We put small moving flaps, such as pop-up headlights, into a range of palm-sized radio-controlled toys and want one actuator for all of them.
Please design a micro RC servo of the 3.7 g class: it turns an output to the angle that the receiver asks for.

1. Volume is 200,000 a year. Aim for a factory cost of 1.60 USD each, packed, without tooling.
2. It drops into an existing frame opening of 20.4 × 8.8 mm. Two 1.6 mm screws hold it, 24.4 mm apart on the opening's long centreline.
3. Room along the frame is 31 mm. There is 14 mm below the frame's top face, and 14 mm above it with the lever and its screw fitted.
4. Mass is at most 5 g with plug, lever and screw, not counting the lead wire.
5. Torque at 4.8 V is 0.05 N·m stalled and 0.018 N·m working. The flap's 0.9 mm wire link sits 5.5 mm from the output's axis and lifts 0.3 kg.
6. Unloaded, it turns 60° in 0.10 s at 4.8 V.
7. Pulses of 1 to 2 ms, every 20 ms, give 60° each way. Shorter and longer pulses give up to 90° each way. The motor must not drive into an end stop.
8. Free play at the output is at most 2° in ordinary room air.
9. The supply is 4.8 to 6 V. It draws at most 1.2 W stalled at 4.8 V, and survives a flap that a child holds still.
10. The lead is at least 100 mm long and plugs onto three 0.64 mm square pins at 2.54 mm pitch. A tug on it must not reach the soldered joints.
11. Our line fits the lever after centring the servo, and presses it on by thumb with up to 50 N.
12. It is used in dry rooms. No water protection is needed.

---

**What the opening leaves me**

The frame opening fixes the body at about 20 × 8.5 mm. With 0.7 mm walls the gear room is 7.1 mm wide, and almost everything follows from that.

The load is small: 0.3 kg at 5.5 mm is 0.3 × 9.81 × 5.5 = 16 mN·m, inside the 18 mN·m working torque. The stall of 50 mN·m sizes the teeth. The 50 N thumb push is the other load case, and it must not land on the position sensor.

A 6 mm coreless motor, 10 mm long, stands upright at the far end. A 7 mm one would leave too little wall for a screw in the corner beside it. The 6 mm motor stalls at 0.39 mN·m and draws 0.24 A at 4.8 V. I set it 0.4 mm off the centreline, which leaves about 0.6 mm of wall to that corner screw's hole instead of 0.3 mm.

**Finding 224:1 in a 7 mm room**

At 90% a stage, four stages would need about 200:1. If the last stage keeps strong 0.3 module teeth at 8:20, the other three must average 4.3:1. With 8-tooth pinions at module 0.2 that means wheels of about 35 teeth, whose tips touch the room's walls. Module 0.2 in the last stage as well would raise its root stress by about 40%, to the edge of what plastic bears.

So I use five stages: 9:22, 8:32, 9:33, 8:20 and 8:20, which make 224:1. The sum is 0.39 × 224 × 0.59 = 51.5 mN·m, and 3% lost in the motor's bridge leaves 50. No-load speed is 24,000 / 224 = 107 rpm, or 60° in 0.093 s once running.

One gear pin between motor and output isn't enough. It stands 4.2 mm from the output and 6.8 mm from the motor, and a wheel that reached the motor's pinion from there would be nearly 12 mm across. A second, short pin closes the triangle with centres of 3.1 and 4.0 mm. The first gear hangs on it pinion down, so that its wheel lies level with the third gear's and costs no height.

Face widths grow with the load: 0.6, 0.6, 1.0, 1.6 and 2.9 mm. At stall the last mesh carries 50 / 3.0 = 16.7 N. I estimate 43 MPa at its roots with one tooth carrying all, so the gears are acetal, which yields at about 65 MPa. The earlier gears see at most 33 MPa, which nylon (45 MPa when damp) would bear too. It would also flow more easily into their rims, which are as thin as 0.23 mm, but it swells in room air. At 6 V these stresses rise by a quarter, to 54 MPa at most, below yield before notches count.

Cut brass gears would be stronger, but at 1.60 USD for the whole servo I can't spend money on six machined gears. All six are moulded. Each wheel has three gates sunk in small wells, outside the face that it runs on, so the stubs can't rub.

**Output and sensor on one shaft**

The sensor could sit to one side behind its own gear, but that mesh would add play between output and sensor, and there is no room for it. I put a 5 kilohm potentiometer directly under the output. A magnetic sensor would wear less, but the cost aim decides for the carbon track.

Its 1.3 mm brass shaft does three jobs. It is the third gear's axle, it steadies the output's lower end, and its flat turns with the output gear. The flat's fit is 0.03 mm tight, so no motion is lost there, yet the gear can slide along it under a firm push. The upper end runs in a plain bore in the cover, a 4.83 mm journal in 4.88 mm. Ball bearings don't fit the cost.

A thumb push takes this path: the output gear moves 0.05 mm onto the third gear, which moves 0.05 mm onto a collar on the deck. The potentiometer has 0.2 mm of end play, so the collar takes over first. The collar's 3.9 mm² sees 50 / 3.9 = 13 MPa on average, and more beside the gap that it leaves for the neighbouring gear. The tightest contact is the end of the third gear's pinion. Even the ring inside its tooth roots alone, 1.22 mm², stays at 41 MPa.

For the ends of travel, the controller stops at 90° each way, a lug on the output gear meets the cover at 100°, and the potentiometer's track ends at 110°.

**A case that stacks from both sides**

Two half-shells split lengthwise would cut through the output's bearing and the longer pin's seats. I split the case across, into three. The middle case carries a deck with gears above and motor, potentiometer and wires below. The cover holds the output's bore, the upper pin seats and the ears. The cap closes over the control board. Both gear pins are 0.8 mm spring steel, held at both ends.

At 200,000 a year all three are moulded in ABS, which hardly swells and takes thread-forming screws. PA6 would fill the 0.6 to 0.7 mm walls more easily, but in room air it grows by about 0.7% and would add about 1° of free play. PBT would be 0.34 g heavier and bring the servo to about 5.04 g. The walls have half a degree of draft and are widest at the ears' underside, where the cover's mould parts. Two 1 × 10 mm screws hold the cover to the middle case. Two 1 × 14 mm screws run from the cap right through into the cover and clamp the whole stack.

**Lead and electronics**

The board is 0.8 mm thick and lies in the cap under the potentiometer. It carries a controller, a bridge chip and a 3.3 V regulator. Three wires go to the potentiometer and two to the motor, with slack, so they can be soldered outside the case.

The lead has three 0.9 mm cores, about 120 mm long, and ends in a bought three-way plug with crimped contacts. A knot or a boot would take room that I don't have. Instead the lead slides freely through a shaft in the cap, and as the cap closes, a ramped tongue on the middle case squeezes it to 0.7 mm. An arch of slack lies between this clamp and the joints.

**Putting it together**

Pins go into the deck first, then the motor with its pinion and the potentiometer from below, both glued. The gears are greased and stacked in the order second, first, third, fourth, output. The grease is a silicone-free synthetic one that its maker rates for ABS, as silicone could creep into motor and potentiometer and foul their contacts. Cover and cover screws follow, then the board, soldered with the lead already through the cap, and last the cap and its screws. A tester holds the output at centre while the controller stores neutral. A label covers the seams on one side. Lever (the horn) and screw are packed loose. With the label peeled off, four screws open the case for repair, but motor and potentiometer are glued in.

**Check against the brief**

- Volume: not shown. Case, gears and horn are all moulded, but cavities and cycle times for 200,000 a year are still to be planned.
- Cost: not costed. Moulded gears, plain bearings and the carbon potentiometer serve it, but quotes must be added up against 1.60 USD.
- Opening: met, 20.0 × 8.6 mm with the label in 20.4 × 8.8 mm; ear holes are 1.8 mm at 24.4 mm for 1.6 mm screws.
- Room: met, 27.8 of 31 mm long, 12.5 of 14 mm below the frame's face, and 12.5 of 14 mm above it with horn and screw.
- Mass: 4.7 g on the mass budget against 5 g, to be confirmed by weighing the bought parts.
- Torque: to be tested. The sum gives 0.050 N·m stalled, with no margin, so any further loss calls for a motor that gives more torque at the same current and speed. The working load is 36% of that 0.050 N·m. The horn's 1.0 mm hole takes the link at 5.5 mm.
- Speed: to be tested. 0.093 s at running speed leaves only 0.007 s for starting and settling, and the gears' drag has yet to be worked in.
- Travel and stops: met by layout, 90° driven inside 100° stops. The pulse response is to be tested.
- Free play: to be tested. I estimate 2.0° dry; a nylon case would bring it to about 3° in room air, by growing 0.7%. ABS and acetal both grow by about 0.1%. In the case alone that would add 1° × 0.1 / 0.7 = 0.14°, but the gears grow with it and close the gaps again, so the estimate stays at 2.0°. Trial parts must show that the thin walls and rims fill and that the play stays within 2°, as 2.0° leaves no margin; otherwise the fits must be tighter.
- Supply: open. The bridge chip takes 11 V and the regulator 18 V, but the motor is a 4.8 V type, which its maker must clear for 6 V.
- Power: to be tested. 4.8 V × (0.24 + 0.006) A = 1.18 W leaves under 2%, less than motor windings may scatter, so the motor's order must cap its stall current at 0.244 A.
- Held flap: to be tested. The controller cuts a stall back after a second, but notches can raise the tooth roots' skin past yield. That stress at 6 V and the motor's heat in a long hold must be worked out before release.
- Lead: length met, about 120 mm against 100 mm, and plug met, three sockets for 0.64 mm pins at 2.54 mm; the clamp's grip is to be tested.
- Thumb push: to be tested. The smallest contact averages 41 MPa at most against 65 MPa, but the collar is loaded unevenly, and its peak is still to be calculated.
- Dry rooms: met without seals.

Some weak spots stay open. There is no clutch, so forcing the horn can strip teeth; I must ask the buyer for a link that gives way. Without pulses only friction holds the flap, and a heavy flap with little friction may hunt, so I must ask for the flaps' friction too. Gear bores, journal and centres need precision moulding to about 0.02 mm; at ordinary scatter some servos would bind, and looser fits would add free play.

design.py (build123d, millimetres) builds the pieces and their assembly, and ends with product, the parts list, where each made piece names the folder of its shop programs. Its other words: bodies: what moves as one, the first standing still; joins: how the copies of a body hold; joints: a tree, each at 0 in the pose drawn; stops: copies that meet at the end of a range; couples: gears, screws, belts and cables; cables: drawn only; order: each copy with the way it comes from, and how far; show: about six seconds of the product at work; beside: lies by the product; yearly: how many are made in a year; spec: the ratings, loads, sizes and flows of such a product; drives: what moves each axis; tools: tool points with their payload. Part 1 of 2:

FILE: design.py
"""Sub-micro RC servo, 3.7 g class: coreless motor, five spur stages, potentiometer feedback."""
from math import acos, atan2, cos, degrees, hypot, radians, sin, sqrt, tan

from build123d import *

# Case pieces share one frame: X along the case from the lead end, Z up the output from the bottom.

# Case
LENGTH, WIDTH, CORNER_R, EDGE_R = 20, 8.5, 0.8, 0.2
CAP_SEAM, COVER_SEAM = 4.2, 11.6
SHOULDER, TURRET_TOP, RING_TOP, SHAFT_TIP = 17, 20, 20.5, 23.3
SLOPE_RUN, SLOPE_DROP = 1.8, 1.2
TURRET_R, LOBE_X, LOBE_R, NECK_R = 4.5, 9.8, 2.5, 1
RING_R, RIB_END, RIB_W = 3.3, 11.6, 1.9
DIMPLE_X, DIMPLE_D, DIMPLE_DEPTH, PIP_D, PIP_H = 16.1, 2.2, 0.3, 0.9, 0.2
BASE_DIMPLE_X, BASE_DIMPLE_D, BASE_DIMPLE_DEPTH = 9.5, 1.5, 0.1
BASE_NOTCH, BASE_NOTCH_H = 1.8, 0.5
EAR_Z, EAR_T, EAR_SPAN, EAR_STRAIGHT, EAR_W = 12.5, 0.9, 27.8, 1.7, 8.3
EAR_HOLE_D, EAR_HOLE_PITCH = 1.8, 24.4
DRAFT, TURRET_DRAFT, RING_DRAFT = 0.5, 1, 10
WALL, THIN_WALL, INNER_R = 0.7, 0.6, 0.3

# Fits
LOCATE = 0.05  # a side, between the case pieces
SLIP = 0.03  # how far the ramp in the output gear's bore is inset, and how far each contact leaf presses into its pin
END_PLAY, RUN_PLAY = 0.05, 0.03  # at each end of a gear, and on its axle's diameter: precision moulding, with core pins lapped to size
FAST_RUN_PLAY = 0.04  # on the axles of the two fast gears, which have no torque to spare for a tight bore
ROOM = 0.1  # between pieces that pass without touching
PRESS = 0.02  # steel in moulded bores; a shoulder or knurl holds each of them
PUSH = 0.03  # on the potentiometer's flat: no lost motion, yet a firm push slides the output gear along it
GLUE_GAP = 0.05  # a push fit at worst
LEAD_IN = 0.15  # chamfer on seats and spigots
UNIT_PLAY, BUSH_PLAY = 0.05, 0.01  # end play and bearing play in bought units

# Gear train, from the motor: pinion teeth, wheel teeth, module, profile shift, tip diameters of pinion and wheel, face width, backlash
# The gears float apart in their bores, which adds to the backlash listed here. The axles back the pinions' thin rims.
# Stalled, one tooth alone bears at most 43 MPa in the two last gears, and 33 in the others; all are acetal (yield 65), which hardly swells.
STAGES = [
    (9, 22, 0.2, 0.4, 2.32, 4.64, 0.6, 0.04),
    (8, 32, 0.2, 0.5, 2.14, 6.6, 0.6, 0.03),
    (9, 33, 0.2, 0.4, 2.34, 6.8, 1, 0.02),
    (8, 20, 0.3, 0.3, 3.17, 6.3, 1.6, 0.02),
    (8, 20, 0.3, 0.2, 3.15, 6.32, 2.9, 0.01),
]
PINION_TEETH, WHEEL_TEETH, MODULE, SHIFT, PINION_TIP_D, WHEEL_TIP_D, FACE, BACKLASH = zip(*STAGES)
CENTRES = [module * (pinion + wheel) / 2 for pinion, wheel, module, *_ in STAGES]
PRESSURE_ANGLE = 20
TIP_CLEARANCE = 0.25  # in modules
GATES, GATE_INSET, GATE_WELL_D, GATE_WELL = 3, 1.1, 0.7, 0.2  # wells for the gate stubs, so far inside each wheel's tips

# The second wheel lies lowest; the first gear hangs pinion down, so that its wheel is level with the third
LOW_WHEEL_Z, WHEEL_GAP = 11.75, 0.25
WHEEL_Z = [LOW_WHEEL_Z + FACE[1] + WHEEL_GAP] + [LOW_WHEEL_Z + sum(FACE[1:n]) + (n - 1) * WHEEL_GAP for n in range(1, len(STAGES))]
# Each pinion reaches right across the wheel that it drives, to the boss, the gear or the roof that it runs on
GEAR_FOOT = [LOW_WHEEL_Z, *WHEEL_Z[1:4]]
GEAR_TOP = [WHEEL_Z[0] + FACE[0], WHEEL_Z[3] - END_PLAY, WHEEL_Z[4] - END_PLAY, WHEEL_Z[4] + FACE[4]]
MOTOR_PINION_Z, MOTOR_PINION_L = 12.2, 1.2
PIN_D, PIN_CHAMFER, LONG_PIN_FOOT, LONG_PIN_L, SHORT_PIN_L = 0.8, 0.1, 10.2, 9.5, 3.8

# Axes
OUTPUT_X = 5
LONG_PIN_X = OUTPUT_X + CENTRES[4]
MOTOR_X, MOTOR_Y = 16, -0.4  # off centre, so that the corner screw has a whole wall
# The short pin closes the triangle of the first two stages
MOTOR_SPAN = hypot(MOTOR_X - LONG_PIN_X, MOTOR_Y)
SHORT_PIN_WAY = atan2(MOTOR_Y, MOTOR_X - LONG_PIN_X) + acos((MOTOR_SPAN ** 2 + CENTRES[1] ** 2 - CENTRES[0] ** 2) / (2 * MOTOR_SPAN * CENTRES[1]))
SHORT_PIN_X, SHORT_PIN_Y = LONG_PIN_X + CENTRES[1] * cos(SHORT_PIN_WAY), CENTRES[1] * sin(SHORT_PIN_WAY)
MOTOR_AT, SHORT_PIN_AT, LONG_PIN_AT, OUTPUT_AT = (MOTOR_X, MOTOR_Y), (SHORT_PIN_X, SHORT_PIN_Y), (LONG_PIN_X, 0), (OUTPUT_X, 0)
AXLES = [MOTOR_AT, SHORT_PIN_AT, LONG_PIN_AT, OUTPUT_AT, LONG_PIN_AT, OUTPUT_AT]
TRAVEL, STOP_ANGLE, POT_ANGLE = 90, 100, 110  # each way from centre: the controller's limit, the hard stops, the ends of the track

# Output: micro servo serration, 4.8 mm with 20 teeth
SPLINE_D, TIP_CHAMFER = 4.8, 0.3
SPLINE_TEETH, SPLINE_DEPTH = 20, 0.2
JOURNAL_D, JOURNAL_PLAY = 4.83, 0.05  # precision moulding: the inserts for journal and bore are lapped to size after the first shots
HORN_PILOT_D, HORN_PILOT_DEPTH = 1.35, 4
LUG_R, LUG_H, LUG_ANGLE = 3.25, 0.85, 30
FLAT_BORE_Z, FLAT_BORE_SPARE = 17.3, 0.3  # the bore ends clear of the shaft's tip and of the flat's end

# Inside the case
DECK_UNDER, DECK_TOP, ROOF = 10.8, 12.1, 16.3
TURRET_ROOF = GEAR_TOP[3] + END_PLAY
BRIDGE_Z = GEAR_TOP[0] + END_PLAY
PIN_BOSS_TOP = LOW_WHEEL_Z - END_PLAY
SHORT_PIN_FOOT = DECK_UNDER  # right through the deck, onto the rim of the motor's seat
ROOM_W = WIDTH - 2 * WALL
TURRET_ROOM_R, LOBE_ROOM_R = 3.4, 1.75
BOSS_R, COLUMN_R, BRIDGE_BOSS_R = 1, 1.2, 0.75
SHORT_PIN_BOSS_R = CENTRES[1] - WHEEL_TIP_D[1] / 2 - ROOM  # clear of the second wheel's teeth
SEAT_Z, SEAT_ANGLE, PINION_HOLE_D = 8.3, 30, 2.9  # mouth of the motor and potentiometer seats
LEG_W, LEG_REACH, LEG_DRAFT, BOARD_LEGS_X, END_LEG_X = 0.9, 1, 1.5, [1.1, 9.3], 18.9
COLLAR_R, COLLAR_ANGLE, MOTOR_ROOM_R = 1.8, 220, 3.08

# Screws: thread-forming, cross recess
SCREW_D, SCREW_PITCH, HEAD_H = 1, 0.3, 0.7
COVER_SCREW_X, COVER_SCREW_Y, COVER_SCREW_SEAT, COVER_HEAD_D = 1.2, 3.05, 19.2, 2
NOTCH, NOTCH_R = 2.3, 1.1
SIDE_SCREW, CORNER_SCREW = (12.5, -2.95), (18.7, 2.95)
BOTTOM_HEAD_D, BOTTOM_HEAD_H, COUNTERBORE_D = 1.7, 0.5, 1.8
SIDE_SEAT, CORNER_SEAT = 1, 0.5
COVER_SCREW_L, BOTTOM_SCREW_L = 10, 14
PILOT_D, CLEAR_D, TIP_ROOM = 0.8, 1.1, 0.5
HORN_SCREW_D, HORN_SCREW_L, HORN_SCREW_PITCH, HORN_HEAD_D, HORN_FLANGE_D, HORN_FLANGE_T = 1.7, 4, 0.6, 3, 4.2, 0.4
COVER_SCREWS = [(COVER_SCREW_X, side * COVER_SCREW_Y) for side in (1, -1)]
BOTTOM_SCREWS = {SIDE_SCREW: SIDE_SEAT, CORNER_SCREW: CORNER_SEAT}

# Motor: 0610 coreless, with side tags and a knurled shaft end
MOTOR_D, MOTOR_L, MOTOR_SHAFT_D, MOTOR_SHAFT_L = 6, 10, 0.8, 2.6
MOTOR_NOSE_D, MOTOR_NOSE_H, MOTOR_SHELL, MOTOR_END = 2.2, 0.5, 0.35, 2.2
MAGNET_D, COIL_D, COIL_WALL, AIR_GAP = 4.1, 5, 0.3, 0.15
MOTOR_TAG_L, MOTOR_TAG_Z = 0.55, 7.8
KNURL_D, KNURL_L, KNURL_RIDGES = 0.86, 0.8, 10

# Potentiometer: 5 kilohm, round, with a long brass shaft
POT_D, POT_H, POT_FLAT, POT_BUSH_D, POT_BUSH_H, WIPER_D = 6.4, 2.6, 2.9, 2.2, 0.8, 4.6
POT_SHAFT_D, POT_SHAFT_FLAT, POT_SHAFT_TOP = 1.3, 0.4, 18.4
POT_END_PLAY = 0.2  # each way, on the wiper's spring
TAG_W, TAG_T, TAG_L, POT_TAG_PITCH, POT_TAG_Y = 0.6, 0.2, 1.2, 1.1, -2.3

# Control board
BOARD_X, BOARD_L, BOARD_W, BOARD_T, BOARD_Z = 0.9, 12, 6.7, 0.8, 1.7
BOARD_NOTCH_R, BOARD_R, BOARD_INNER_R = 1.4, 0.3, 0.5
WIRE_HOLE_D, PAD_PITCH = 0.5, 1.05
LEAD_PAD_X, MOTOR_PAD_X, POT_PAD_Y = 7.4, 11.95, 2.4
BOARD_TOP = BOARD_Z + BOARD_T
LEAD_PADS = [(LEAD_PAD_X, k * PAD_PITCH) for k in (1, 0, -1)]  # ground, supply, signal
POT_PADS = [(OUTPUT_X + k * POT_TAG_PITCH, POT_PAD_Y) for k in (-1, 0, 1)]  # supply, wiper, ground
MOTOR_PADS = [(MOTOR_PAD_X, k * PAD_PITCH / 2) for k in (1, -1)]

# Wires and label
INNER_WIRE_D, SLACK_R, SLACK_Z, POT_SLACK_Z, WIRE_PITCH = 0.45, 1.4, 6.8, 5.05, 0.55
CORE_D, LEAD_X, LEAD_NOTCH_W, LEAD_NOTCH_H, LEAD_SPLIT = 0.9, 1.7, 3.1, 1.1, 2.2
# The lead slides freely through a shaft in the cap; as the cap closes, a tongue of the middle case wedges it against the shaft's wall
LEAD_GRIP, TONGUE_FOOT, TONGUE_RAMP, TONGUE_TIP = 0.7, 1.2, 0.8, 0.25
TONGUE_X, LEAD_WALL_X = LEAD_X - LEAD_GRIP / 2, LEAD_X + LEAD_GRIP / 2
LEAD_COIL = [  # the middle core, from case to plug: x, y, z, and the ribbon's roll about x (0: signal core toward -y)
    (3.1, 5.2, 4, -85), (6.3, 8.3, 2.2, -55), (10.6, 11.1, 1.9, -25), (14, 12.8, 3.9, -10), (16, 12.5, 7.3, 0), (15.1, 10.5, 11.2, 0),
    (12, 8, 13, 0), (7.8, 5.4, 12.3, 0), (5.2, 3.3, 9.5, 0), (5.5, 2, 6.9, 15), (8.1, 1.3, 4.9, 45), (12.8, 2.4, 5.2, 75),
    (17, 4.9, 6.5, 90), (20.4, 8.4, 6.6, 95), (20.7, 13.3, 4.9, 95), (17.7, 14.9, 3.3, 85), (14.6, 12.8, 1.8, 50), (12.5, 8.9, 1.3, 30),
    (5.8, 2.9, 1.2, 40), (1.9, 4.7, 1.5, 70), (1.6, 7.6, 2.4, 85), (5.4, 10.2, 4, 100), (11.2, 9.9, 4.7, 110), (15.7, 10.4, 3.4, 135),
]
LABEL, LABEL_T, LABEL_R, LABEL_X, LABEL_Z = 11.5, 0.1, 0.3, 10.2, 8.7

# Plug: JR servo connector, three sockets at 2.54 mm for 0.64 mm square pins
PLUG_PITCH, PLUG_PIN = 2.54, 0.64
PLUG_L, PLUG_W, PLUG_T, PLUG_KEY = 14.5, 7.8, 2.6, 0.4
GRIP_L, GRIP_W, GRIP_T = 4.8, 8.2, 2.9
LATCH_ROOT, LATCH_TIP, LATCH_W, LATCH_T, WINDOW_END, WINDOW_DEPTH = 6.4, 9, 1.4, 0.4, 11, 0.6
PLUG_MOUTH, CONTACT_W, CONTACT_T, CONTACT_R, SLIT_X, SLIT_W = 1, 1.6, 0.2, 0.3, 10.3, 0.3
CELL_W, CELL_H, PLUG_NOSE, LATCH_BARB, LATCH_RAMP, LATCH_LAND = 1.9, 1.7, 0.7, 0.35, 0.9, 0.3
CRIMP_X, WIRE_CRIMP_X, CRIMP_L, CHANNEL_H, LEAF_X, LEAF_L = 1.4, 3.4, 1.4, 0.7, 11.5, 1
MOUTH_ANGLE = 15  # lead-in for the pins
CELL_Z = GRIP_T - PLUG_T / 2
CRIMP_DROP = CONTACT_W / 2 - CONTACT_T - CORE_D / 2
PLUG_AT, PLUG_ANGLE = (22.8, 9.5, 0), -16

# Horn: packed loose with its screw
HORN_HUB_D, HORN_HUB_H, HORN_SOCKET, HORN_ARM_W, HORN_ARM_T = 7, 3.6, 2.4, 4.4, 1.2
HORN_REACH, HORN_HOLE_D, HORN_BORE_D = 5.5, 1, 1.9
HORN_RECESS_D, HORN_RECESS = 4.4, 0.6  # for the screw's flange
HORN_GRIP = 0.02  # the socket is tight all round, so that the horn stays on the serration and can't rock
HORN_AT, HORN_SCREW_AT = (-17, -21, 0), (-11, -28, 0)

UP = (Align.CENTER, Align.CENTER, Align.MIN)
DOWN = (Align.CENTER, Align.CENTER, Align.MAX)


def level(z):
    return Plane.XY.offset(z)


def polar(radius, angle):
    return radius * cos(radians(angle)), radius * sin(radians(angle))


def case_plan(z, inset=0):
    """The case's outline at height z; it is widest under the ears."""
    inset += abs(EAR_Z - z) * tan(radians(DRAFT))
    with BuildSketch() as plan:
        with Locations((LENGTH / 2, 0)):
            RectangleRounded(LENGTH - 2 * inset, WIDTH - 2 * inset, max(CORNER_R - inset, INNER_R))
    return plan.sketch


def gear_room_plan(inset=0):
    """The room for the gears, with a column in each corner that takes a cover screw."""
    with BuildSketch() as plan:
        with Locations((LENGTH / 2, 0)):
            Rectangle(LENGTH - 2 * (WALL + inset), ROOM_W - 2 * inset)
        with GridLocations(0, WIDTH, 1, 2):
            RectangleRounded(2 * (NOTCH + inset), 2 * (NOTCH + inset), NOTCH_R + inset, mode=Mode.SUBTRACT)
        on_wall = plan.vertices().filter_by(lambda v: v.X < WALL + inset + 0.01 or abs(v.Y) > ROOM_W / 2 - inset - 0.01)
        fillet(on_wall, INNER_R - inset)
    return plan.sketch


def boss_plan(radius):
    """The bosses of the two bottom screws, each run into its side wall."""
    with BuildSketch() as plan:
        for x, y in BOTTOM_SCREWS:
            SlotCenterPoint((x, 1.5 * y), (x, y), 2 * radius)
    return plan.sketch


def leg_plan(xs, sides=(1, -1)):
    """Square posts against the side walls."""
    with BuildSketch() as plan:
        with Locations([(x, side * ROOM_W / 2) for x in xs for side in sides]):
            RectangleRounded(2 * LEG_W, 2 * LEG_W, INNER_R)
    return plan.sketch


def lead_shaft_plan(wall=0):
    """The lead's way through the cap, centred on the end face; with a wall, the shaft's outside."""
    with BuildSketch() as plan:
        RectangleRounded(2 * (LEAD_WALL_X + wall), LEAD_NOTCH_W + 2 * wall, INNER_R + wall)
    return plan.sketch


def half_tooth(stage, teeth, shift, r):
    """Half the angle that an involute tooth fills at radius r."""
    pitch_r, pressure = teeth * MODULE[stage] / 2, radians(PRESSURE_ANGLE)
    thickness = MODULE[stage] * (radians(90) + 2 * shift * tan(pressure)) - BACKLASH[stage] / 2
    roll = acos(pitch_r * cos(pressure) / r)
    return degrees(thickness / (2 * pitch_r) + tan(pressure) - pressure - tan(roll) + roll)


def tooth_plan(stage, teeth, shift, tip_r, mate_teeth, mate_r):
    """Involute spur gear with one tooth on +X; under the working flank it follows the path of the mate's tip, and ends in a round root."""
    centres, pressure, step, ratio = CENTRES[stage], radians(PRESSURE_ANGLE), 360 / teeth, mate_teeth / teeth
    base_r = teeth * MODULE[stage] / 2 * cos(pressure)
    start_r = hypot(base_r, centres * sin(pressure) - sqrt(mate_r ** 2 - (base_r * ratio) ** 2))
    deep_r = centres - mate_r
    root_r = deep_r - TIP_CLEARANCE * MODULE[stage]

    def root_point(share):
        r = deep_r + share * (start_r - deep_r)
        here, there = (acos((centres ** 2 + a ** 2 - b ** 2) / (2 * centres * a)) for a, b in ((r, mate_r), (mate_r, r)))
        swept = degrees(abs(here - there * ratio) + BACKLASH[stage] / (2 * r)) + ratio * half_tooth(stage, mate_teeth, -shift, mate_r)
        return r, step / 2 - swept

    flank = [start_r + (tip_r - start_r) * (n / 4) ** 2 for n in range(5)]
    points = [root_point(0.3), root_point(0.6), *[(r, half_tooth(stage, teeth, shift, r)) for r in flank]]
    (foot_r, foot), (_, land) = points[0], points[-1]
    with BuildSketch() as plan:
        with BuildLine():
            for at in (k * step for k in range(teeth)):
                for side, n in ((side, n) for side in (-1, 1) for n in (0, 2, 4)):
                    ThreePointArc(*[polar(r, at + side * angle) for r, angle in points[n:n + 3]])
                ThreePointArc(*[polar(tip_r, at + side * land) for side in (-1, 0, 1)])
                ThreePointArc(polar(foot_r, at + foot), polar(root_r, at + step / 2), polar(foot_r, at + step - foot))
        make_face()
    return plan.sketch


def wheel_plan(stage):
    return tooth_plan(stage, WHEEL_TEETH[stage], -SHIFT[stage], WHEEL_TIP_D[stage] / 2, PINION_TEETH[stage], PINION_TIP_D[stage] / 2)


def pinion_plan(stage):
    return tooth_plan(stage, PINION_TEETH[stage], SHIFT[stage], PINION_TIP_D[stage] / 2, WHEEL_TEETH[stage], WHEEL_TIP_D[stage] / 2)


def gate_spots(stage):
    """Where a wheel is gated: in a ring outside the face that it runs on."""
    return [polar(WHEEL_TIP_D[stage] / 2 - GATE_INSET, 360 * k / GATES) for k in range(GATES)]


def spline_plan(play=0):
    """The output's rounded serration."""
    step, tip_r = 360 / SPLINE_TEETH, SPLINE_D / 2 + play
    flank_r, root_r = tip_r - SPLINE_DEPTH / 2, tip_r - SPLINE_DEPTH
    with BuildSketch() as plan:
        with BuildLine():
            for k in range(2 * SPLINE_TEETH):
                at = k * step / 2
                ThreePointArc(polar(flank_r, at - step / 4), polar(root_r if k % 2 else tip_r, at), polar(flank_r, at + step / 4))
        make_face()
    return plan.sketch


def flatted_plan(diameter, flat):
    """A circle with one flat on +X."""
    with BuildSketch() as plan:
        Circle(diameter / 2)
        with Locations((flat, 0)):
            Rectangle(diameter, diameter, align=(Align.MIN, Align.CENTER), mode=Mode.SUBTRACT)
    return plan.sketch


def sector_plan(radius, angle):
    """A sector centred on -X, away from the mesh."""
    with BuildSketch() as plan:
        with BuildLine():
            arc = CenterArc((0, 0), radius, 180 - angle / 2, angle)
            Polyline(arc @ 1, (0, 0), arc @ 0)
        make_face()
    return plan.sketch


def rims(part, z, radius):
    """The circular edges of that radius round the Z axis at height z."""
    return [e for e in part.edges().filter_by(GeomType.CIRCLE) if abs(e.radius - radius) < 0.01 and (e.arc_center - (0, 0, z)).length < 0.001]


def make_gear_cover():
    with BuildPart() as cover:
        # Shoulder with its sloping far end
        for z in (COVER_SEAM, SHOULDER):
            with BuildSketch(level(EAR_Z)):
                add(case_plan(EAR_Z))
            extrude(amount=abs(z - EAR_Z), dir=(0, 0, z - EAR_Z), taper=DRAFT)
        with BuildSketch(Plane.XZ):
            Polygon((LENGTH - SLOPE_RUN, SHOULDER), (LENGTH + SLOPE_RUN, SHOULDER - 2 * SLOPE_DROP), (LENGTH + SLOPE_RUN, SHOULDER), align=None)
        extrude(amount=WIDTH, both=True, mode=Mode.SUBTRACT)
        fillet(cover.edges().filter_by(lambda e: e.bounding_box().min.Z > EAR_Z + EAR_T), EDGE_R)

        # Turret and lobe, flush with the sides and the lead end
        with BuildPart() as turret:
            with BuildSketch(level(ROOF)) as plan:
                with Locations((OUTPUT_X, 0)):
                    Circle(TURRET_R)
                    Rectangle(2 * OUTPUT_X, 2 * TURRET_R, align=(Align.MAX, Align.CENTER))
                with Locations((LOBE_X, 0)):
                    Circle(LOBE_R)
                fillet(plan.vertices().filter_by_position(Axis.X, OUTPUT_X + TURRET_R / 2, LOBE_X), NECK_R)
            extrude(amount=TURRET_TOP - ROOF, taper=TURRET_DRAFT)
            with BuildSketch(level(EAR_Z)):
                add(case_plan(EAR_Z))
            extrude(amount=TURRET_TOP - EAR_Z, taper=DRAFT, mode=Mode.INTERSECT)
            fillet(turret.faces().sort_by(Axis.Z)[-1].edges(), EDGE_R)

        # Ring round the output, and the rib over the long pin
        with BuildSketch(level(TURRET_TOP)) as ring:
            with Locations((OUTPUT_X, 0)):
                Circle(RING_R)
            with Locations(((OUTPUT_X + RIB_END) / 2, 0)):
                SlotOverall(RIB_END - OUTPUT_X, RIB_W)
            fillet(ring.vertices().filter_by_position(Axis.X, OUTPUT_X + RING_R / 2, OUTPUT_X + RING_R - 0.01), 2 * EDGE_R)
        extrude(amount=RING_TOP - TURRET_TOP, taper=RING_DRAFT)
        fillet(cover.faces().sort_by(Axis.Z)[-1].edges(), EDGE_R)

        # Ears
        with BuildSketch(level(EAR_Z)):
            with BuildLine():
                left, right, tip = -EAR_STRAIGHT, LENGTH + EAR_STRAIGHT, (EAR_SPAN - LENGTH) / 2
                ThreePointArc((left, EAR_W / 2), (-tip, 0), (left, -EAR_W / 2))
                ThreePointArc((right, EAR_W / 2), (LENGTH + tip, 0), (right, -EAR_W / 2))
                for side in (1, -1):
                    Line((left, side * EAR_W / 2), (right, side * EAR_W / 2))
            make_face()
            with Locations((LENGTH / 2, 0)), GridLocations(EAR_HOLE_PITCH, 0, 2, 1):
                Circle(EAR_HOLE_D / 2, mode=Mode.SUBTRACT)
        extrude(amount=EAR_T)

        # Room for the gears
        with BuildPart(mode=Mode.SUBTRACT):
            for z in (COVER_SEAM, ROOF):
                with BuildSketch(level(z)):
                    add(gear_room_plan((z - COVER_SEAM) * tan(radians(DRAFT))))
            loft(ruled=True)
            with BuildSketch(Plane.XZ):
                knee = LENGTH - SLOPE_RUN - WALL / 2
                Polygon((knee, ROOF), (knee + SLOPE_RUN, ROOF - SLOPE_DROP), (knee + SLOPE_RUN, ROOF), align=None)
            extrude(amount=WIDTH, both=True, mode=Mode.SUBTRACT)
            with BuildSketch(level(ROOF)):
                with Locations((OUTPUT_X, 0)):
                    Circle(TURRET_ROOM_R)
                with Locations(((LONG_PIN_X + LOBE_X) / 2, 0)):
                    SlotCenterToCenter(LOBE_X - LONG_PIN_X, 2 * LOBE_ROOM_R)
            extrude(amount=TURRET_ROOF - ROOF)
            # Boss and rib for the short pin, pad under the dimple, and bosses for the bottom screws
            with BuildSketch(level(ROOF)):
                with Locations(SHORT_PIN_AT):
                    Circle(BRIDGE_BOSS_R)
            extrude(amount=ROOF - BRIDGE_Z, dir=(0, 0, -1), taper=DRAFT, mode=Mode.SUBTRACT)
            with BuildSketch(level(WHEEL_Z[3])):
                with Locations((SHORT_PIN_X, 0)):
                    Rectangle(THIN_WALL, WIDTH)
            extrude(amount=ROOF - WHEEL_Z[3], taper=-DRAFT, mode=Mode.SUBTRACT)
            with Locations((DIMPLE_X, 0, ROOF - DIMPLE_DEPTH)):
                Cylinder(DIMPLE_D / 2 + THIN_WALL, DIMPLE_DEPTH, align=UP, mode=Mode.SUBTRACT)
            with BuildSketch(level(COVER_SEAM)):
                add(boss_plan(BOSS_R))
            extrude(amount=ROOF - COVER_SEAM, taper=-DRAFT, mode=Mode.SUBTRACT)

        # Output bearing, stop groove, and snug seats for the pins, which stand still
        with Locations((OUTPUT_X, 0, TURRET_ROOF)):
            bore_r = (JOURNAL_D + JOURNAL_PLAY) / 2
            Cylinder(bore_r, RING_TOP - TURRET_ROOF, align=UP, mode=Mode.SUBTRACT)
            Cone(bore_r + LEAD_IN, bore_r, 2 * LEAD_IN, align=UP, mode=Mode.SUBTRACT)
        with BuildSketch(level(TURRET_ROOF)):
            with Locations((OUTPUT_X, 0)):
                add(sector_plan(LUG_R + END_PLAY, 2 * STOP_ANGLE + LUG_ANGLE))
        extrude(amount=LUG_H, mode=Mode.SUBTRACT)
        for pin, mouth, tip in ((LONG_PIN_AT, TURRET_ROOF, LONG_PIN_FOOT + LONG_PIN_L), (SHORT_PIN_AT, BRIDGE_Z, SHORT_PIN_FOOT + SHORT_PIN_L)):
            with Locations((*pin, mouth)):
                seat_r = PIN_D / 2
                Cylinder(seat_r, tip + ROOM - mouth, align=UP, mode=Mode.SUBTRACT)
                Cone(seat_r + PIN_CHAMFER, seat_r, PIN_CHAMFER, align=UP, mode=Mode.SUBTRACT)

        # Corner notches and holes of the cover screws, pilots of the bottom screws
        with BuildSketch(level(COVER_SCREW_SEAT)):
            with GridLocations(0, WIDTH, 1, 2):
                RectangleRounded(2 * NOTCH, 2 * NOTCH, NOTCH_R)
        extrude(amount=RING_TOP - COVER_SCREW_SEAT, mode=Mode.SUBTRACT)
        with BuildSketch(level(COVER_SCREW_SEAT)):
            with Locations(COVER_SCREWS):
                Circle(CLEAR_D / 2)
        extrude(amount=COVER_SCREW_SEAT - COVER_SEAM, dir=(0, 0, -1), taper=-DRAFT, mode=Mode.SUBTRACT)
        for screw, seat in BOTTOM_SCREWS.items():
            with Locations((*screw, COVER_SEAM)):
                Cylinder(PILOT_D / 2, seat + BOTTOM_SCREW_L + TIP_ROOM - COVER_SEAM, align=UP, mode=Mode.SUBTRACT)
                Cone(CLEAR_D / 2, PILOT_D / 2, LEAD_IN, align=UP, mode=Mode.SUBTRACT)

        # Dimple over the motor
        with Locations((DIMPLE_X, 0, SHOULDER - DIMPLE_DEPTH)):
            Cone(DIMPLE_D / 2 - LEAD_IN, DIMPLE_D / 2, DIMPLE_DEPTH, align=UP, mode=Mode.SUBTRACT)
            Cone(PIP_D / 2, PIP_D / 2 - LEAD_IN, PIP_H, align=UP)
    return cover.part


def make_middle_case():
    with BuildPart() as case:
        with BuildSketch(level(COVER_SEAM)):
            add(case_plan(COVER_SEAM))
        extrude(amount=COVER_SEAM - CAP_SEAM, dir=(0, 0, -1), taper=DRAFT)

        # Gear deck: a spigot for the cover, a well for the second wheel, and a boss for each pin
        with BuildSketch(level(COVER_SEAM)):
            add(gear_room_plan(LOCATE))
        extrude(amount=DECK_TOP - COVER_SEAM)
        chamfer(case.faces().sort_by(Axis.Z)[-1].edges(), LEAD_IN)
        with BuildSketch(level(COVER_SEAM)):
            add(boss_plan(BOSS_R + ROOM))
            with Locations((MOTOR_X, 0)):
                Rectangle(MOTOR_X - LONG_PIN_X + WHEEL_TIP_D[1] / 2 + LEAD_IN, WIDTH, align=(Align.MAX, Align.CENTER))
        extrude(amount=DECK_TOP - COVER_SEAM, mode=Mode.SUBTRACT)
        for pin, radius in ((LONG_PIN_AT, BOSS_R), (SHORT_PIN_AT, SHORT_PIN_BOSS_R)):
            with Locations((*pin, COVER_SEAM)):
                Cylinder(radius, PIN_BOSS_TOP - COVER_SEAM, align=UP)
        # Collar under the third gear, open toward the second: a push on the output lands here after two end plays, half of the potentiometer's
        with BuildSketch(level(DECK_TOP)):
            with Locations((OUTPUT_X, 0)):
                add(sector_plan(COLLAR_R, COLLAR_ANGLE))
        extrude(amount=WHEEL_Z[2] - END_PLAY - DECK_TOP)

        # Room for wires, board and motor, with ribs and the columns of the bottom screws
        with BuildPart(mode=Mode.SUBTRACT):
            with BuildSketch(level(CAP_SEAM)):
                add(case_plan(CAP_SEAM, THIN_WALL))
            extrude(amount=SEAT_Z - CAP_SEAM, taper=DRAFT)
            for posts in (boss_plan(COLUMN_R), leg_plan(BOARD_LEGS_X), leg_plan([END_LEG_X], [-1])):
                with BuildSketch(level(CAP_SEAM)):
                    add(posts)
                extrude(amount=SEAT_Z - CAP_SEAM, taper=-DRAFT, mode=Mode.SUBTRACT)
            with BuildSketch(level(SEAT_Z)):
                with Locations(MOTOR_AT):
                    Circle(MOTOR_ROOM_R)
            extrude(amount=SEAT_Z - CAP_SEAM, dir=(0, 0, -1), taper=-DRAFT)

        # The ribs run on as legs that locate the cap; four of them keep the board on its ledges
        for legs, foot in ((leg_plan(BOARD_LEGS_X), BOARD_TOP + LEAD_IN), (leg_plan([END_LEG_X], [-1]), CAP_SEAM - LEG_REACH)):
            with BuildSketch(level(CAP_SEAM)):
                add(legs)
                add(case_plan(CAP_SEAM, THIN_WALL + LOCATE), mode=Mode.INTERSECT)
            extrude(amount=CAP_SEAM - foot, dir=(0, 0, -1), taper=LEG_DRAFT)

        # Tongue that clamps the lead: a rib on the end wall, run on into the cap's shaft, with a ramp at its tip
        with BuildPart():
            lean, back = tan(radians(DRAFT)), WALL + LOCATE
            with BuildSketch(Plane.XZ):
                knee = TONGUE_FOOT + TONGUE_RAMP
                Polygon((WALL / 2, SEAT_Z), (WALL / 2, CAP_SEAM), (back - (CAP_SEAM - TONGUE_FOOT) * lean, CAP_SEAM), (back, TONGUE_FOOT),
                        (back + TONGUE_TIP, TONGUE_FOOT), (TONGUE_X, knee), (TONGUE_X + (SEAT_Z - knee) * lean, SEAT_Z), align=None)
            extrude(amount=LEAD_NOTCH_W / 2, both=True)
            with BuildSketch(level(SEAT_Z)):
                Rectangle(LENGTH, LEAD_NOTCH_W - 2 * LOCATE)
            extrude(amount=SEAT_Z, dir=(0, 0, -1), taper=DRAFT, mode=Mode.INTERSECT)

        # Seats of motor and potentiometer, and the cored pocket between them
        with BuildSketch(level(SEAT_Z)):
            with Locations(MOTOR_AT):
                Circle((MOTOR_D + GLUE_GAP) / 2)
            with Locations((OUTPUT_X, 0)):
                add(flatted_plan(POT_D + GLUE_GAP, POT_FLAT + GLUE_GAP / 2))
        extrude(amount=DECK_UNDER - SEAT_Z, mode=Mode.SUBTRACT)
        with BuildSketch(level(SEAT_Z)):
            start, end = OUTPUT_X + POT_FLAT + WALL, MOTOR_X - MOTOR_D / 2 - WALL
            with Locations(((start + end) / 2, 0)):
                RectangleRounded(end - start, ROOM_W - 2 * (LEG_W + LOCATE), INNER_R)
            add(boss_plan(COLUMN_R + LOCATE), mode=Mode.SUBTRACT)
        extrude(amount=DECK_UNDER - SEAT_Z, mode=Mode.SUBTRACT)
        with Locations((*LONG_PIN_AT, LONG_PIN_FOOT - THIN_WALL)):
            Cylinder(BOSS_R, COVER_SEAM - LONG_PIN_FOOT, align=UP)
        with Locations((*MOTOR_AT, SEAT_Z)):
            Cone(MOTOR_ROOM_R, (MOTOR_D + GLUE_GAP) / 2, 2 * LEAD_IN, align=UP, mode=Mode.SUBTRACT)
        with BuildSketch(level(SEAT_Z)):
            with Locations((OUTPUT_X, 0)):
                add(flatted_plan(POT_D + GLUE_GAP + 2 * LEAD_IN, POT_FLAT + GLUE_GAP / 2 + LEAD_IN))
        extrude(amount=3 * LEAD_IN, taper=SEAT_ANGLE, mode=Mode.SUBTRACT)
        for axle, d in ((MOTOR_AT, PINION_HOLE_D), (OUTPUT_AT, POT_BUSH_D + BUSH_PLAY)):
            with Locations((*axle, DECK_UNDER)):
                Cylinder(d / 2, WHEEL_Z[2] - DECK_UNDER, align=UP, mode=Mode.SUBTRACT)

        # Pin seats and screw holes
        for pin, foot in ((LONG_PIN_AT, LONG_PIN_FOOT), (SHORT_PIN_AT, SHORT_PIN_FOOT)):
            with Locations((*pin, PIN_BOSS_TOP)):
                CounterSinkHole((PIN_D - PRESS) / 2, PIN_D / 2 + PIN_CHAMFER, PIN_BOSS_TOP - foot, 90)
        with Locations(level(COVER_SEAM)), Locations(COVER_SCREWS):
            Cylinder(PILOT_D / 2, COVER_SEAM - COVER_SCREW_SEAT + COVER_SCREW_L + TIP_ROOM, align=DOWN, mode=Mode.SUBTRACT)
            Cone(PILOT_D / 2, CLEAR_D / 2, LEAD_IN, align=DOWN, mode=Mode.SUBTRACT)
        with BuildSketch(level(CAP_SEAM)):
            with Locations(*BOTTOM_SCREWS):
                Circle(CLEAR_D / 2)
        extrude(amount=COVER_SEAM - CAP_SEAM, taper=-DRAFT, mode=Mode.SUBTRACT)
    return case.part


def make_bottom_cap():
    with BuildPart() as cap:
        with BuildSketch(level(CAP_SEAM)):
            add(case_plan(CAP_SEAM))
        extrude(amount=CAP_SEAM, dir=(0, 0, -1), taper=DRAFT)
        fillet(cap.faces().sort_by(Axis.Z)[0].edges(), EDGE_R)
        with Locations((BASE_DIMPLE_X, 0)):
            Cylinder(BASE_DIMPLE_D / 2, BASE_DIMPLE_DEPTH, align=UP, mode=Mode.SUBTRACT)

        # Room for the board, with screw columns, the lead's shaft, board ledges and a pocket for the motor's end
        with BuildPart(mode=Mode.SUBTRACT):
            with BuildSketch(level(CAP_SEAM)):
                add(case_plan(CAP_SEAM, THIN_WALL))
            extrude(amount=CAP_SEAM - WALL, dir=(0, 0, -1), taper=DRAFT)
            with BuildSketch(level(CAP_SEAM)):
                add(boss_plan(COLUMN_R))
                add(lead_shaft_plan(THIN_WALL))
            extrude(amount=CAP_SEAM - WALL, dir=(0, 0, -1), taper=-DRAFT, mode=Mode.SUBTRACT)
            with BuildSketch(level(WALL)):
                add(boss_plan(COUNTERBORE_D / 2 + THIN_WALL))
                Rectangle(2 * LEAD_WALL_X, WIDTH)
                with Locations((LENGTH, -WIDTH / 2)):
                    Rectangle(2 * (BASE_NOTCH + THIN_WALL), 2 * (BASE_NOTCH + THIN_WALL))
                with Locations((BOARD_LEGS_X[1] - LEG_W, 0)), GridLocations(0, ROOM_W, 1, 2):
                    Rectangle(4 * LEG_W, 2 * LEG_W, align=(Align.MIN, Align.CENTER))
            extrude(amount=BOARD_Z - WALL, mode=Mode.SUBTRACT)
            with BuildPart() as pocket:
                with BuildSketch(level(WALL)):
                    with Locations(MOTOR_AT):
                        Circle(MOTOR_ROOM_R)
                extrude(amount=CAP_SEAM - WALL, taper=-DRAFT)
                chamfer(pocket.faces().sort_by(Axis.Z)[0].edges(), EDGE_R)

        # Corner window for the lead, and the shaft behind it
        extrude(lead_shaft_plan(), LEAD_NOTCH_H, mode=Mode.SUBTRACT)
        with BuildSketch(level(LEAD_NOTCH_H)):
            add(lead_shaft_plan())
            Rectangle(2 * WALL, WIDTH, mode=Mode.SUBTRACT)
        extrude(amount=CAP_SEAM - LEAD_NOTCH_H, taper=-DRAFT, mode=Mode.SUBTRACT)
        # Chamfers where the lead bends, at both ends of the shaft's wall
        with BuildSketch(Plane.XZ):
            with Locations((LEAD_WALL_X, 0), (LEAD_WALL_X, CAP_SEAM)):
                RegularPolygon(EDGE_R, 4)
        extrude(amount=LEAD_NOTCH_W / 2 - ROOM, both=True, mode=Mode.SUBTRACT)

        # Notch in the far corner
        with BuildSketch():
            with Locations((LENGTH, -WIDTH / 2)):
                RectangleRounded(2 * BASE_NOTCH, 2 * BASE_NOTCH, NOTCH_R)
        extrude(amount=BASE_NOTCH_H, mode=Mode.SUBTRACT)

        # Counterbored screw holes; the side screw's is open to the label's face
        for screw, seat in BOTTOM_SCREWS.items():
            with Locations(screw):
                Cylinder(COUNTERBORE_D / 2, seat, align=UP, mode=Mode.SUBTRACT)
            with BuildSketch(level(seat)):
                with Locations(screw):
                    Circle(CLEAR_D / 2)
            extrude(amount=CAP_SEAM - seat, taper=-DRAFT, mode=Mode.SUBTRACT)
        with Locations(SIDE_SCREW):
            Box(COUNTERBORE_D, WIDTH, SIDE_SEAT, align=(Align.CENTER, Align.MAX, Align.MIN), mode=Mode.SUBTRACT)
    return cap.part


def compound_gear(stage, bore_d):
    """The wheel of one stage and the pinion of the next, in one piece."""
    with BuildPart() as gear:
        extrude(wheel_plan(stage), FACE[stage])
        with BuildSketch(level(FACE[stage])):
            add(pinion_plan(stage + 1))
        extrude(amount=GEAR_TOP[stage] - GEAR_FOOT[stage] - FACE[stage])
        with Locations(gate_spots(stage)):
            Cylinder(GATE_WELL_D / 2, GATE_WELL, align=UP, mode=Mode.SUBTRACT)
        Hole(bore_d / 2)
        chamfer(rims(gear, 0, bore_d / 2), PIN_CHAMFER)
    return gear.part


def make_first_gear():
    return compound_gear(0, PIN_D + FAST_RUN_PLAY)


def make_second_gear():
    return compound_gear(1, PIN_D + FAST_RUN_PLAY)


def make_third_gear():
    return compound_gear(2, POT_SHAFT_D + RUN_PLAY)


def make_fourth_gear():
    return compound_gear(3, PIN_D + RUN_PLAY)


def make_motor_pinion():
    with BuildPart() as pinion:
        extrude(pinion_plan(0), MOTOR_PINION_L)
        Hole((MOTOR_SHAFT_D - PRESS) / 2)
        chamfer(rims(pinion, 0, (MOTOR_SHAFT_D - PRESS) / 2), PIN_CHAMFER)
    return pinion.part


def make_output_gear():
    spline_z, tip = RING_TOP - WHEEL_Z[4], SHAFT_TIP - WHEEL_Z[4]
    with BuildPart() as gear:
        with BuildSketch(level(spline_z)):
            add(spline_plan())
        extrude(amount=tip - spline_z)
        with BuildSketch(Plane.XZ):
            edge = SPLINE_D / 2 - TIP_CHAMFER
            Polygon((edge, tip), (edge + 2 * TIP_CHAMFER, tip - 2 * TIP_CHAMFER), (edge + 2 * TIP_CHAMFER, tip), align=None)
        revolve(axis=Axis.Z, mode=Mode.SUBTRACT)
        Cylinder(JOURNAL_D / 2, spline_z, align=UP)
        # Wheel, stop lug and gate wells
        extrude(wheel_plan(4), FACE[4])
        extrude(sector_plan(LUG_R, LUG_ANGLE), FACE[4] + LUG_H)
        with Locations(gate_spots(4)):
            Cylinder(GATE_WELL_D / 2, GATE_WELL, align=UP, mode=Mode.SUBTRACT)
        # Bore for the potentiometer's shaft: round where the shaft bends most, then a ramp to the flat; nothing in it takes a push
        flat_z = FLAT_BORE_Z - WHEEL_Z[4]
        Cylinder(POT_SHAFT_D / 2, flat_z, align=UP, mode=Mode.SUBTRACT)
        Cone(POT_SHAFT_D / 2 + PIN_CHAMFER, POT_SHAFT_D / 2, PIN_CHAMFER, align=UP, mode=Mode.SUBTRACT)
        with BuildSketch(level(flat_z)):
            add(flatted_plan(POT_SHAFT_D, POT_SHAFT_FLAT - PUSH))
        extrude(amount=POT_SHAFT_TOP + FLAT_BORE_SPARE - FLAT_BORE_Z, mode=Mode.SUBTRACT)
        with Locations((0, 0, flat_z)):
            Cone(POT_SHAFT_D / 2 - SLIP, POT_SHAFT_FLAT - PUSH - SLIP, 2 * LEAD_IN, align=UP, mode=Mode.SUBTRACT)
        with Locations((0, 0, tip)):
            CounterSinkHole(HORN_PILOT_D / 2, HORN_SCREW_D / 2, HORN_PILOT_DEPTH, 90)
    return gear.part


def gear_pin(length):
    with BuildPart() as pin:
        Cylinder(PIN_D / 2, length, align=UP)
        chamfer(pin.edges().filter_by(GeomType.CIRCLE), PIN_CHAMFER)
    return pin.part


def make_long_pin():
    return gear_pin(LONG_PIN_L)


def make_short_pin():
    return gear_pin(SHORT_PIN_L)


def make_motor_stator():
    with BuildPart() as stator:
        Cylinder(MOTOR_D / 2, MOTOR_L, align=DOWN)
        chamfer(stator.edges().filter_by(GeomType.CIRCLE), LEAD_IN)
        Cylinder(MOTOR_NOSE_D / 2, MOTOR_NOSE_H, align=UP)
        with Locations((0, 0, -WALL)):
            room = MOTOR_L - MOTOR_END - WALL
            Cylinder(MOTOR_D / 2 - MOTOR_SHELL, room, align=DOWN, mode=Mode.SUBTRACT)
            Cylinder(MAGNET_D / 2, room - WALL - 2 * AIR_GAP, align=DOWN)
        with Locations((0, 0, MOTOR_NOSE_H)):
            Hole((MOTOR_SHAFT_D + BUSH_PLAY) / 2, MOTOR_NOSE_H + MOTOR_L - WALL)
        with Locations((-MOTOR_D / 2 - MOTOR_TAG_L, 0, -MOTOR_TAG_Z)), GridLocations(0, PAD_PITCH, 1, 2):
            Box(MOTOR_TAG_L + MOTOR_SHELL, TAG_W, TAG_T, align=(Align.MIN, Align.CENTER, Align.MAX))
    return stator.part


def make_motor_rotor():
    """Shaft with the cup winding, and the straight knurl that the pinion is pressed over."""
    hub_z = MOTOR_END + AIR_GAP - MOTOR_L
    with BuildPart() as rotor:
        with Locations((0, 0, hub_z)):
            Cylinder(COIL_D / 2, -hub_z - WALL - 2 * AIR_GAP, align=UP)
        with Locations((0, 0, hub_z + WALL)):
            Cylinder(COIL_D / 2 - COIL_WALL, MOTOR_L, align=UP, mode=Mode.SUBTRACT)
        with Locations((0, 0, MOTOR_SHAFT_L)):
            Cylinder(MOTOR_SHAFT_D / 2, MOTOR_SHAFT_L + MOTOR_L - WALL - UNIT_PLAY, align=DOWN)
        chamfer(rims(rotor, MOTOR_SHAFT_L, MOTOR_SHAFT_D / 2), PIN_CHAMFER)
        with BuildSketch(level(MOTOR_SHAFT_L - 2 * PIN_CHAMFER)):
            with PolarLocations(KNURL_D / 2 - PIN_CHAMFER, KNURL_RIDGES):
                RegularPolygon(PIN_CHAMFER, 4)
        extrude(amount=-KNURL_L)
    return rotor.part


def make_potentiometer_body():
    """Housing with key flat, bush and three tags; the front face is at z = 0."""
    with BuildPart() as body:
        extrude(flatted_plan(POT_D, POT_FLAT), -POT_H)
        Cylinder(POT_BUSH_D / 2, POT_BUSH_H, align=UP)
        chamfer(rims(body, POT_BUSH_H, POT_BUSH_D / 2), LEAD_IN)
        with Locations((0, 0, -WALL)):
            Cylinder(WIPER_D / 2 + AIR_GAP, POT_H - 2 * WALL, align=DOWN, mode=Mode.SUBTRACT)
        with Locations((0, 0, POT_BUSH_H)):
            Hole((POT_SHAFT_D + BUSH_PLAY) / 2, POT_BUSH_H + WALL)
        with Locations((0, POT_TAG_Y, -POT_H)), GridLocations(POT_TAG_PITCH, 0, 3, 1):
            Box(TAG_W, TAG_T, TAG_L, align=DOWN)
    return body.part


def make_potentiometer_shaft():
    """Wiper disc and shaft: the third gear runs on it, and the output gear turns it by the flat. It bears 170 MPa at most with the horn stalled."""
    flat_z = FLAT_BORE_Z - FLAT_BORE_SPARE - DECK_UNDER
    with BuildPart() as shaft:
        with Locations((0, 0, -WALL - POT_END_PLAY)):
            Cylinder(WIPER_D / 2, POT_H - 2 * WALL - 2 * POT_END_PLAY, align=DOWN)
            Cylinder(POT_SHAFT_D / 2, POT_SHAFT_TOP - DECK_UNDER + WALL + POT_END_PLAY, align=UP)
        chamfer(rims(shaft, POT_SHAFT_TOP - DECK_UNDER, POT_SHAFT_D / 2), PIN_CHAMFER)
        with Locations((POT_SHAFT_FLAT, 0, flat_z)):
            Box(POT_SHAFT_D, POT_SHAFT_D, POT_SHAFT_TOP, align=(Align.MIN, Align.CENTER, Align.MIN), mode=Mode.SUBTRACT)
    return shaft.part

def board_plan():
    """The board, notched for the lead's shaft and for the side screw's column."""
    with BuildSketch() as plan:
        with Locations((BOARD_X, 0)):
            Rectangle(BOARD_L, BOARD_W, align=(Align.MIN, Align.CENTER))
        with Locations((SIDE_SCREW[0] - BOARD_NOTCH_R, SIDE_SCREW[1] + BOARD_NOTCH_R)):
            RectangleRounded(WIDTH, WIDTH, BOARD_NOTCH_R, align=(Align.MIN, Align.MAX), mode=Mode.SUBTRACT)
        RectangleRounded(2 * (LEAD_WALL_X + WALL), LEAD_NOTCH_W + 2 * WALL, BOARD_INNER_R, mode=Mode.SUBTRACT)
        corners = plan.vertices().filter_by(lambda v: abs(v.Y) > BOARD_W / 2 - 0.01 or not BOARD_X + 0.01 < v.X < BOARD_X + BOARD_L - 0.01)
        fillet(corners, BOARD_R)
    return plan.sketch


def make_control_board():
    with BuildPart() as board:
        with BuildSketch():
            add(board_plan())
            with Locations(LEAD_PADS + POT_PADS + MOTOR_PADS):
                Circle(WIRE_HOLE_D / 2, mode=Mode.SUBTRACT)
        extrude(amount=BOARD_T)
    return board.part


def cross_head_screw(d, length, head_d, head_h=HEAD_H, flange_d=0, flange_t=0):
    """Pan head with a cross recess; the bearing face is at z = 0, and the thread is left plain."""
    top = flange_t + head_h
    with BuildPart() as screw:
        Cylinder(head_d / 2, top, align=UP)
        fillet(rims(screw, top, head_d / 2), head_h / 2)
        if flange_d:
            Cylinder(flange_d / 2, flange_t, align=UP)
        Cylinder(d / 2, length, align=DOWN)
        chamfer(rims(screw, -length, d / 2), d / 5)
        for plane in (Plane.XZ, Plane.YZ):
            with BuildSketch(plane):
                with Locations((0, top)):
                    Trapezoid(0.6 * head_d, 0.6 * top, 50, align=(Align.CENTER, Align.MIN), rotation=180)
            extrude(amount=head_d / 12, both=True, mode=Mode.SUBTRACT)
    return screw.part


def make_cover_screw():
    return cross_head_screw(SCREW_D, COVER_SCREW_L, COVER_HEAD_D)


def make_bottom_screw():
    return cross_head_screw(SCREW_D, BOTTOM_SCREW_L, BOTTOM_HEAD_D, BOTTOM_HEAD_H)


def make_horn_screw():
    return cross_head_screw(HORN_SCREW_D, HORN_SCREW_L, HORN_HEAD_D, HEAD_H, HORN_FLANGE_D, HORN_FLANGE_T)


def make_horn():
    with BuildPart() as horn:
        with BuildSketch():
            SlotCenterPoint((HORN_REACH / 2, 0), (HORN_REACH, 0), HORN_ARM_W)
        extrude(amount=HORN_ARM_T)
        with BuildSketch():
            Circle(HORN_HUB_D / 2)
        extrude(amount=HORN_HUB_H, taper=TURRET_DRAFT)
        fillet(horn.faces().sort_by(Axis.Z)[-1].edges(), EDGE_R)
        with BuildSketch(level(HORN_HUB_H)):
            add(spline_plan(-HORN_GRIP))
        extrude(amount=-HORN_SOCKET, mode=Mode.SUBTRACT)
        with Locations((0, 0, HORN_HUB_H)):
            Cone(SPLINE_D / 2 - SPLINE_DEPTH - LOCATE, SPLINE_D / 2 + LEAD_IN, SPLINE_DEPTH + LEAD_IN, align=DOWN, mode=Mode.SUBTRACT)
        Hole(HORN_BORE_D / 2)
        Cylinder(HORN_RECESS_D / 2, HORN_RECESS, align=UP, mode=Mode.SUBTRACT)
        with Locations((HORN_REACH, 0)):
            Hole(HORN_HOLE_D / 2)
    return horn.part


def make_label():
    with BuildPart() as label:
        with BuildSketch():
            RectangleRounded(LABEL, LABEL, LABEL_R)
        extrude(amount=LABEL_T)
    return label.part


def make_plug_housing():
    """Along X from the wire end, latches upward."""
    along = (Align.MIN, Align.CENTER, Align.MAX)
    with BuildPart() as plug:
        with Locations((0, 0, GRIP_T)):
            Box(PLUG_L, PLUG_W, PLUG_T, align=along)
            chamfer(plug.edges().filter_by(Axis.X).group_by(Axis.Z)[0], PLUG_KEY)
            fillet(plug.faces().sort_by(Axis.X)[-1].edges(), EDGE_R)
            Box(GRIP_L, GRIP_W, GRIP_T, align=along)
            Box(LATCH_ROOT, GRIP_W, PLUG_T - PLUG_KEY, align=along)
        with Locations((LATCH_ROOT, 0, GRIP_T)):
            Box(WINDOW_END - LATCH_ROOT, GRIP_W, WINDOW_DEPTH, align=along, mode=Mode.SUBTRACT)
        with Locations((0, 0, CELL_Z)), GridLocations(0, PLUG_PITCH, 1, 3):
            Box(PLUG_L - PLUG_NOSE, CELL_W, CELL_H, align=(Align.MIN, Align.CENTER, Align.CENTER), mode=Mode.SUBTRACT)
        with BuildSketch(Plane.YZ.offset(PLUG_L - PLUG_NOSE)):
            with Locations((0, CELL_Z)), GridLocations(PLUG_PITCH, 0, 3, 1):
                Rectangle(PLUG_MOUTH, PLUG_MOUTH)
        extrude(amount=PLUG_NOSE, taper=-MOUTH_ANGLE, mode=Mode.SUBTRACT)
        for k in (-1, 0, 1):
            with BuildSketch(Plane.XZ.offset(k * PLUG_PITCH)):
                under, barb = CELL_Z + CELL_H / 2, CELL_Z + CONTACT_W / 2 - LATCH_BARB
                Polygon((LATCH_ROOT, under), (LATCH_TIP - LATCH_LAND - LATCH_RAMP, under), (LATCH_TIP - LATCH_LAND, barb),
                        (LATCH_TIP, barb), (LATCH_TIP, under + LATCH_LAND), (LATCH_ROOT, under + LATCH_T), align=None)
            extrude(amount=LATCH_W / 2, both=True)
    return plug.part


def make_socket_contact():
    """Along X in its cell of the plug: insulation crimp, wire crimp, channel and pin socket."""
    box_x, nose = LATCH_TIP + UNIT_PLAY, PLUG_L - PLUG_NOSE - UNIT_PLAY
    along = (Align.MIN, Align.CENTER, Align.CENTER)
    with BuildPart() as contact:
        with Locations((CRIMP_X, 0, 0)):
            Box(nose - CRIMP_X, CONTACT_W, CONTACT_W, align=along)
        fillet(contact.edges().filter_by(Axis.X), CONTACT_R)
        with Locations((CRIMP_X, 0, 0)):
            Box(nose - CRIMP_X, CONTACT_W - 2 * CONTACT_T, CONTACT_W - 2 * CONTACT_T, align=along, mode=Mode.SUBTRACT)
        with Locations((CRIMP_X, 0, CONTACT_W / 2)):
            Box(box_x - CRIMP_X, CONTACT_W, CONTACT_W - CHANNEL_H, align=(Align.MIN, Align.CENTER, Align.MAX), mode=Mode.SUBTRACT)
        with Locations((SLIT_X, 0, CONTACT_W / 2)), GridLocations(0, CONTACT_W, 1, 2):
            Box(SLIT_W, PLUG_MOUTH, PLUG_MOUTH, mode=Mode.SUBTRACT)
        for x, bore in ((CRIMP_X, CORE_D), (WIRE_CRIMP_X, WIRE_HOLE_D)):
            with BuildSketch(Plane.YZ.offset(x)):
                with Locations((0, -CRIMP_DROP)):
                    Rectangle(CONTACT_W - CONTACT_T, CORE_D + 2 * CONTACT_T)
                    Circle(bore / 2, mode=Mode.SUBTRACT)
            extrude(amount=CRIMP_L)
        # Two leaves, a little closer than the pin is wide
        leaf = (CONTACT_W - CONTACT_T - PLUG_PIN) / 2 + SLIP
        with Locations((LEAF_X, 0, 0)), GridLocations(0, CONTACT_W - CONTACT_T - leaf, 1, 2):
            Box(LEAF_L, leaf, PLUG_PIN, align=along)
    return contact.part


def gear_angles():
    """How far each gear is turned, motor first, so that all five stages mesh with the output centred."""
    angles = [0]
    for stage in reversed(range(len(STAGES))):
        (x, y), (wheel_x, wheel_y) = AXLES[stage:stage + 2]
        toward = degrees(atan2(y - wheel_y, x - wheel_x))
        angles.insert(0, (toward + 180 + (180 - WHEEL_TEETH[stage] * (angles[0] - toward)) / PINION_TEETH[stage]) % (360 / PINION_TEETH[stage]))
    return angles


AXIS_HEIGHT = WIDTH / 2 + (LABEL_Z + LABEL / 2 - EAR_Z) * tan(radians(DRAFT)) + LABEL_T
LYING = Location((0, 0, AXIS_HEIGHT), (90, 0, 0))
PLUG = Location(PLUG_AT, (0, 0, PLUG_ANGLE))

if __name__ == "__main__":
    turn = gear_angles()
    cover_screw, bottom_screw, contact = make_cover_screw(), make_bottom_screw(), make_socket_contact()
    label_y = (EAR_Z - LABEL_Z) * tan(radians(DRAFT)) - WIDTH / 2
    assembly = Compound(children=[
        LYING * make_middle_case(),  # Middle case-1
        LYING * make_gear_cover(),  # Gear cover-1
        LYING * make_bottom_cap(),  # Bottom cap-1
        LYING * Location((*LONG_PIN_AT, LONG_PIN_FOOT)) * make_long_pin(),  # Long pin-1
        LYING * Location((*SHORT_PIN_AT, SHORT_PIN_FOOT)) * make_short_pin(),  # Short pin-1
        LYING * Location((*MOTOR_AT, DECK_UNDER)) * make_motor_stator(),  # Motor stator-1
        LYING * Location((*MOTOR_AT, DECK_UNDER)) * make_motor_rotor(),  # Motor rotor-1
        LYING * Location((*MOTOR_AT, MOTOR_PINION_Z), turn[0]) * make_motor_pinion(),  # Motor pinion-1
        LYING * Location((*SHORT_PIN_AT, GEAR_TOP[0]), turn[1]) * Rot(180, 0, 0) * make_first_gear(),  # First gear-1
        LYING * Location((LONG_PIN_X, 0, WHEEL_Z[1]), turn[2]) * make_second_gear(),  # Second gear-1
        LYING * Location((OUTPUT_X, 0, WHEEL_Z[2]), turn[3]) * make_third_gear(),  # Third gear-1
        LYING * Location((LONG_PIN_X, 0, WHEEL_Z[3]), turn[4]) * make_fourth_gear(),  # Fourth gear-1
        LYING * Location((OUTPUT_X, 0, WHEEL_Z[4])) * make_output_gear(),  # Output gear-1
        LYING * Location((OUTPUT_X, 0, DECK_UNDER)) * make_potentiometer_body(),  # Potentiometer body-1
        LYING * Location((OUTPUT_X, 0, DECK_UNDER)) * make_potentiometer_shaft(),  # Potentiometer shaft-1
        LYING * Location((0, 0, BOARD_Z)) * make_control_board(),  # Control board-1
        *[LYING * Location((x, y, COVER_SCREW_SEAT)) * cover_screw for x, y in COVER_SCREWS],  # Cover screw
        *[LYING * Location((*screw, seat), (180, 0, 0)) * bottom_screw for screw, seat in BOTTOM_SCREWS.items()],  # Bottom screw
        LYING * Location((LABEL_X, label_y, LABEL_Z), (90 + DRAFT, 0, 0)) * make_label(),  # Label-1
        PLUG * make_plug_housing(),  # Plug housing-1
        *[PLUG * Location((0, k * PLUG_PITCH, CELL_Z)) * contact for k in (-1, 0, 1)],  # Socket contact
        Location(HORN_AT, -90) * make_horn(),  # Horn-1
        Location(HORN_SCREW_AT) * Location((0, 0, HORN_FLANGE_T + HEAD_H), (180, 0, 0)) * make_horn_screw(),  # Horn screw-1
    ])


def on_case(x, y, z):
    return [x, -z, AXIS_HEIGHT + y]


OUT, BACK = [0, -1, 0], [0, 1, 0]  # along the output, and toward the bottom
ALONG_PLUG = [*polar(1, PLUG_ANGLE), 0]


def lead_core(k, finish):
    """One core of the flat lead, from its pad over an arch of slack and through the clamp to its contact: k is -1 for ground, 0 for supply, 1 for signal."""
    y, arch_r = -k * CORE_D, (LEAD_PAD_X - LEAD_X) / 2
    start, end = Vector(on_case(LEAD_X, 0, 0)), (PLUG * Pos(-LEAD_SPLIT, 0, CELL_Z)).position
    middle = [start, *[Vector(row[:3]) for row in LEAD_COIL], end]
    inside = [((*LEAD_PADS[k + 1], BOARD_TOP), OUT), ((LEAD_PAD_X, y, CAP_SEAM), OUT), ((LEAD_X + arch_r, y, CAP_SEAM + arch_r), [-1, 0, 0]),
              ((LEAD_X, y, CAP_SEAM), BACK), ((LEAD_X, y, 0), BACK)]
    through = [["case", on_case(*at), heading] for at, heading in inside]
    for before, point, after, (*_, roll) in zip(middle, middle[1:], middle[2:], LEAD_COIL):
        way = ((point - before) / (point - before).length ** 2 + (after - point) / (after - point).length ** 2).normalized()
        across = Vector(0, -cos(radians(roll)), sin(radians(roll)))
        across = (across - way * across.dot(way)).normalized()
        through.append(["case", list(point + across * k * CORE_D), list(way)])
    through += [["case", list((PLUG * Pos(x, k * PLUG_PITCH, CELL_Z - CRIMP_DROP)).position), ALONG_PLUG] for x in (0, WIRE_CRIMP_X)]
    return {"d": CORE_D, "finish": finish, "through": through}
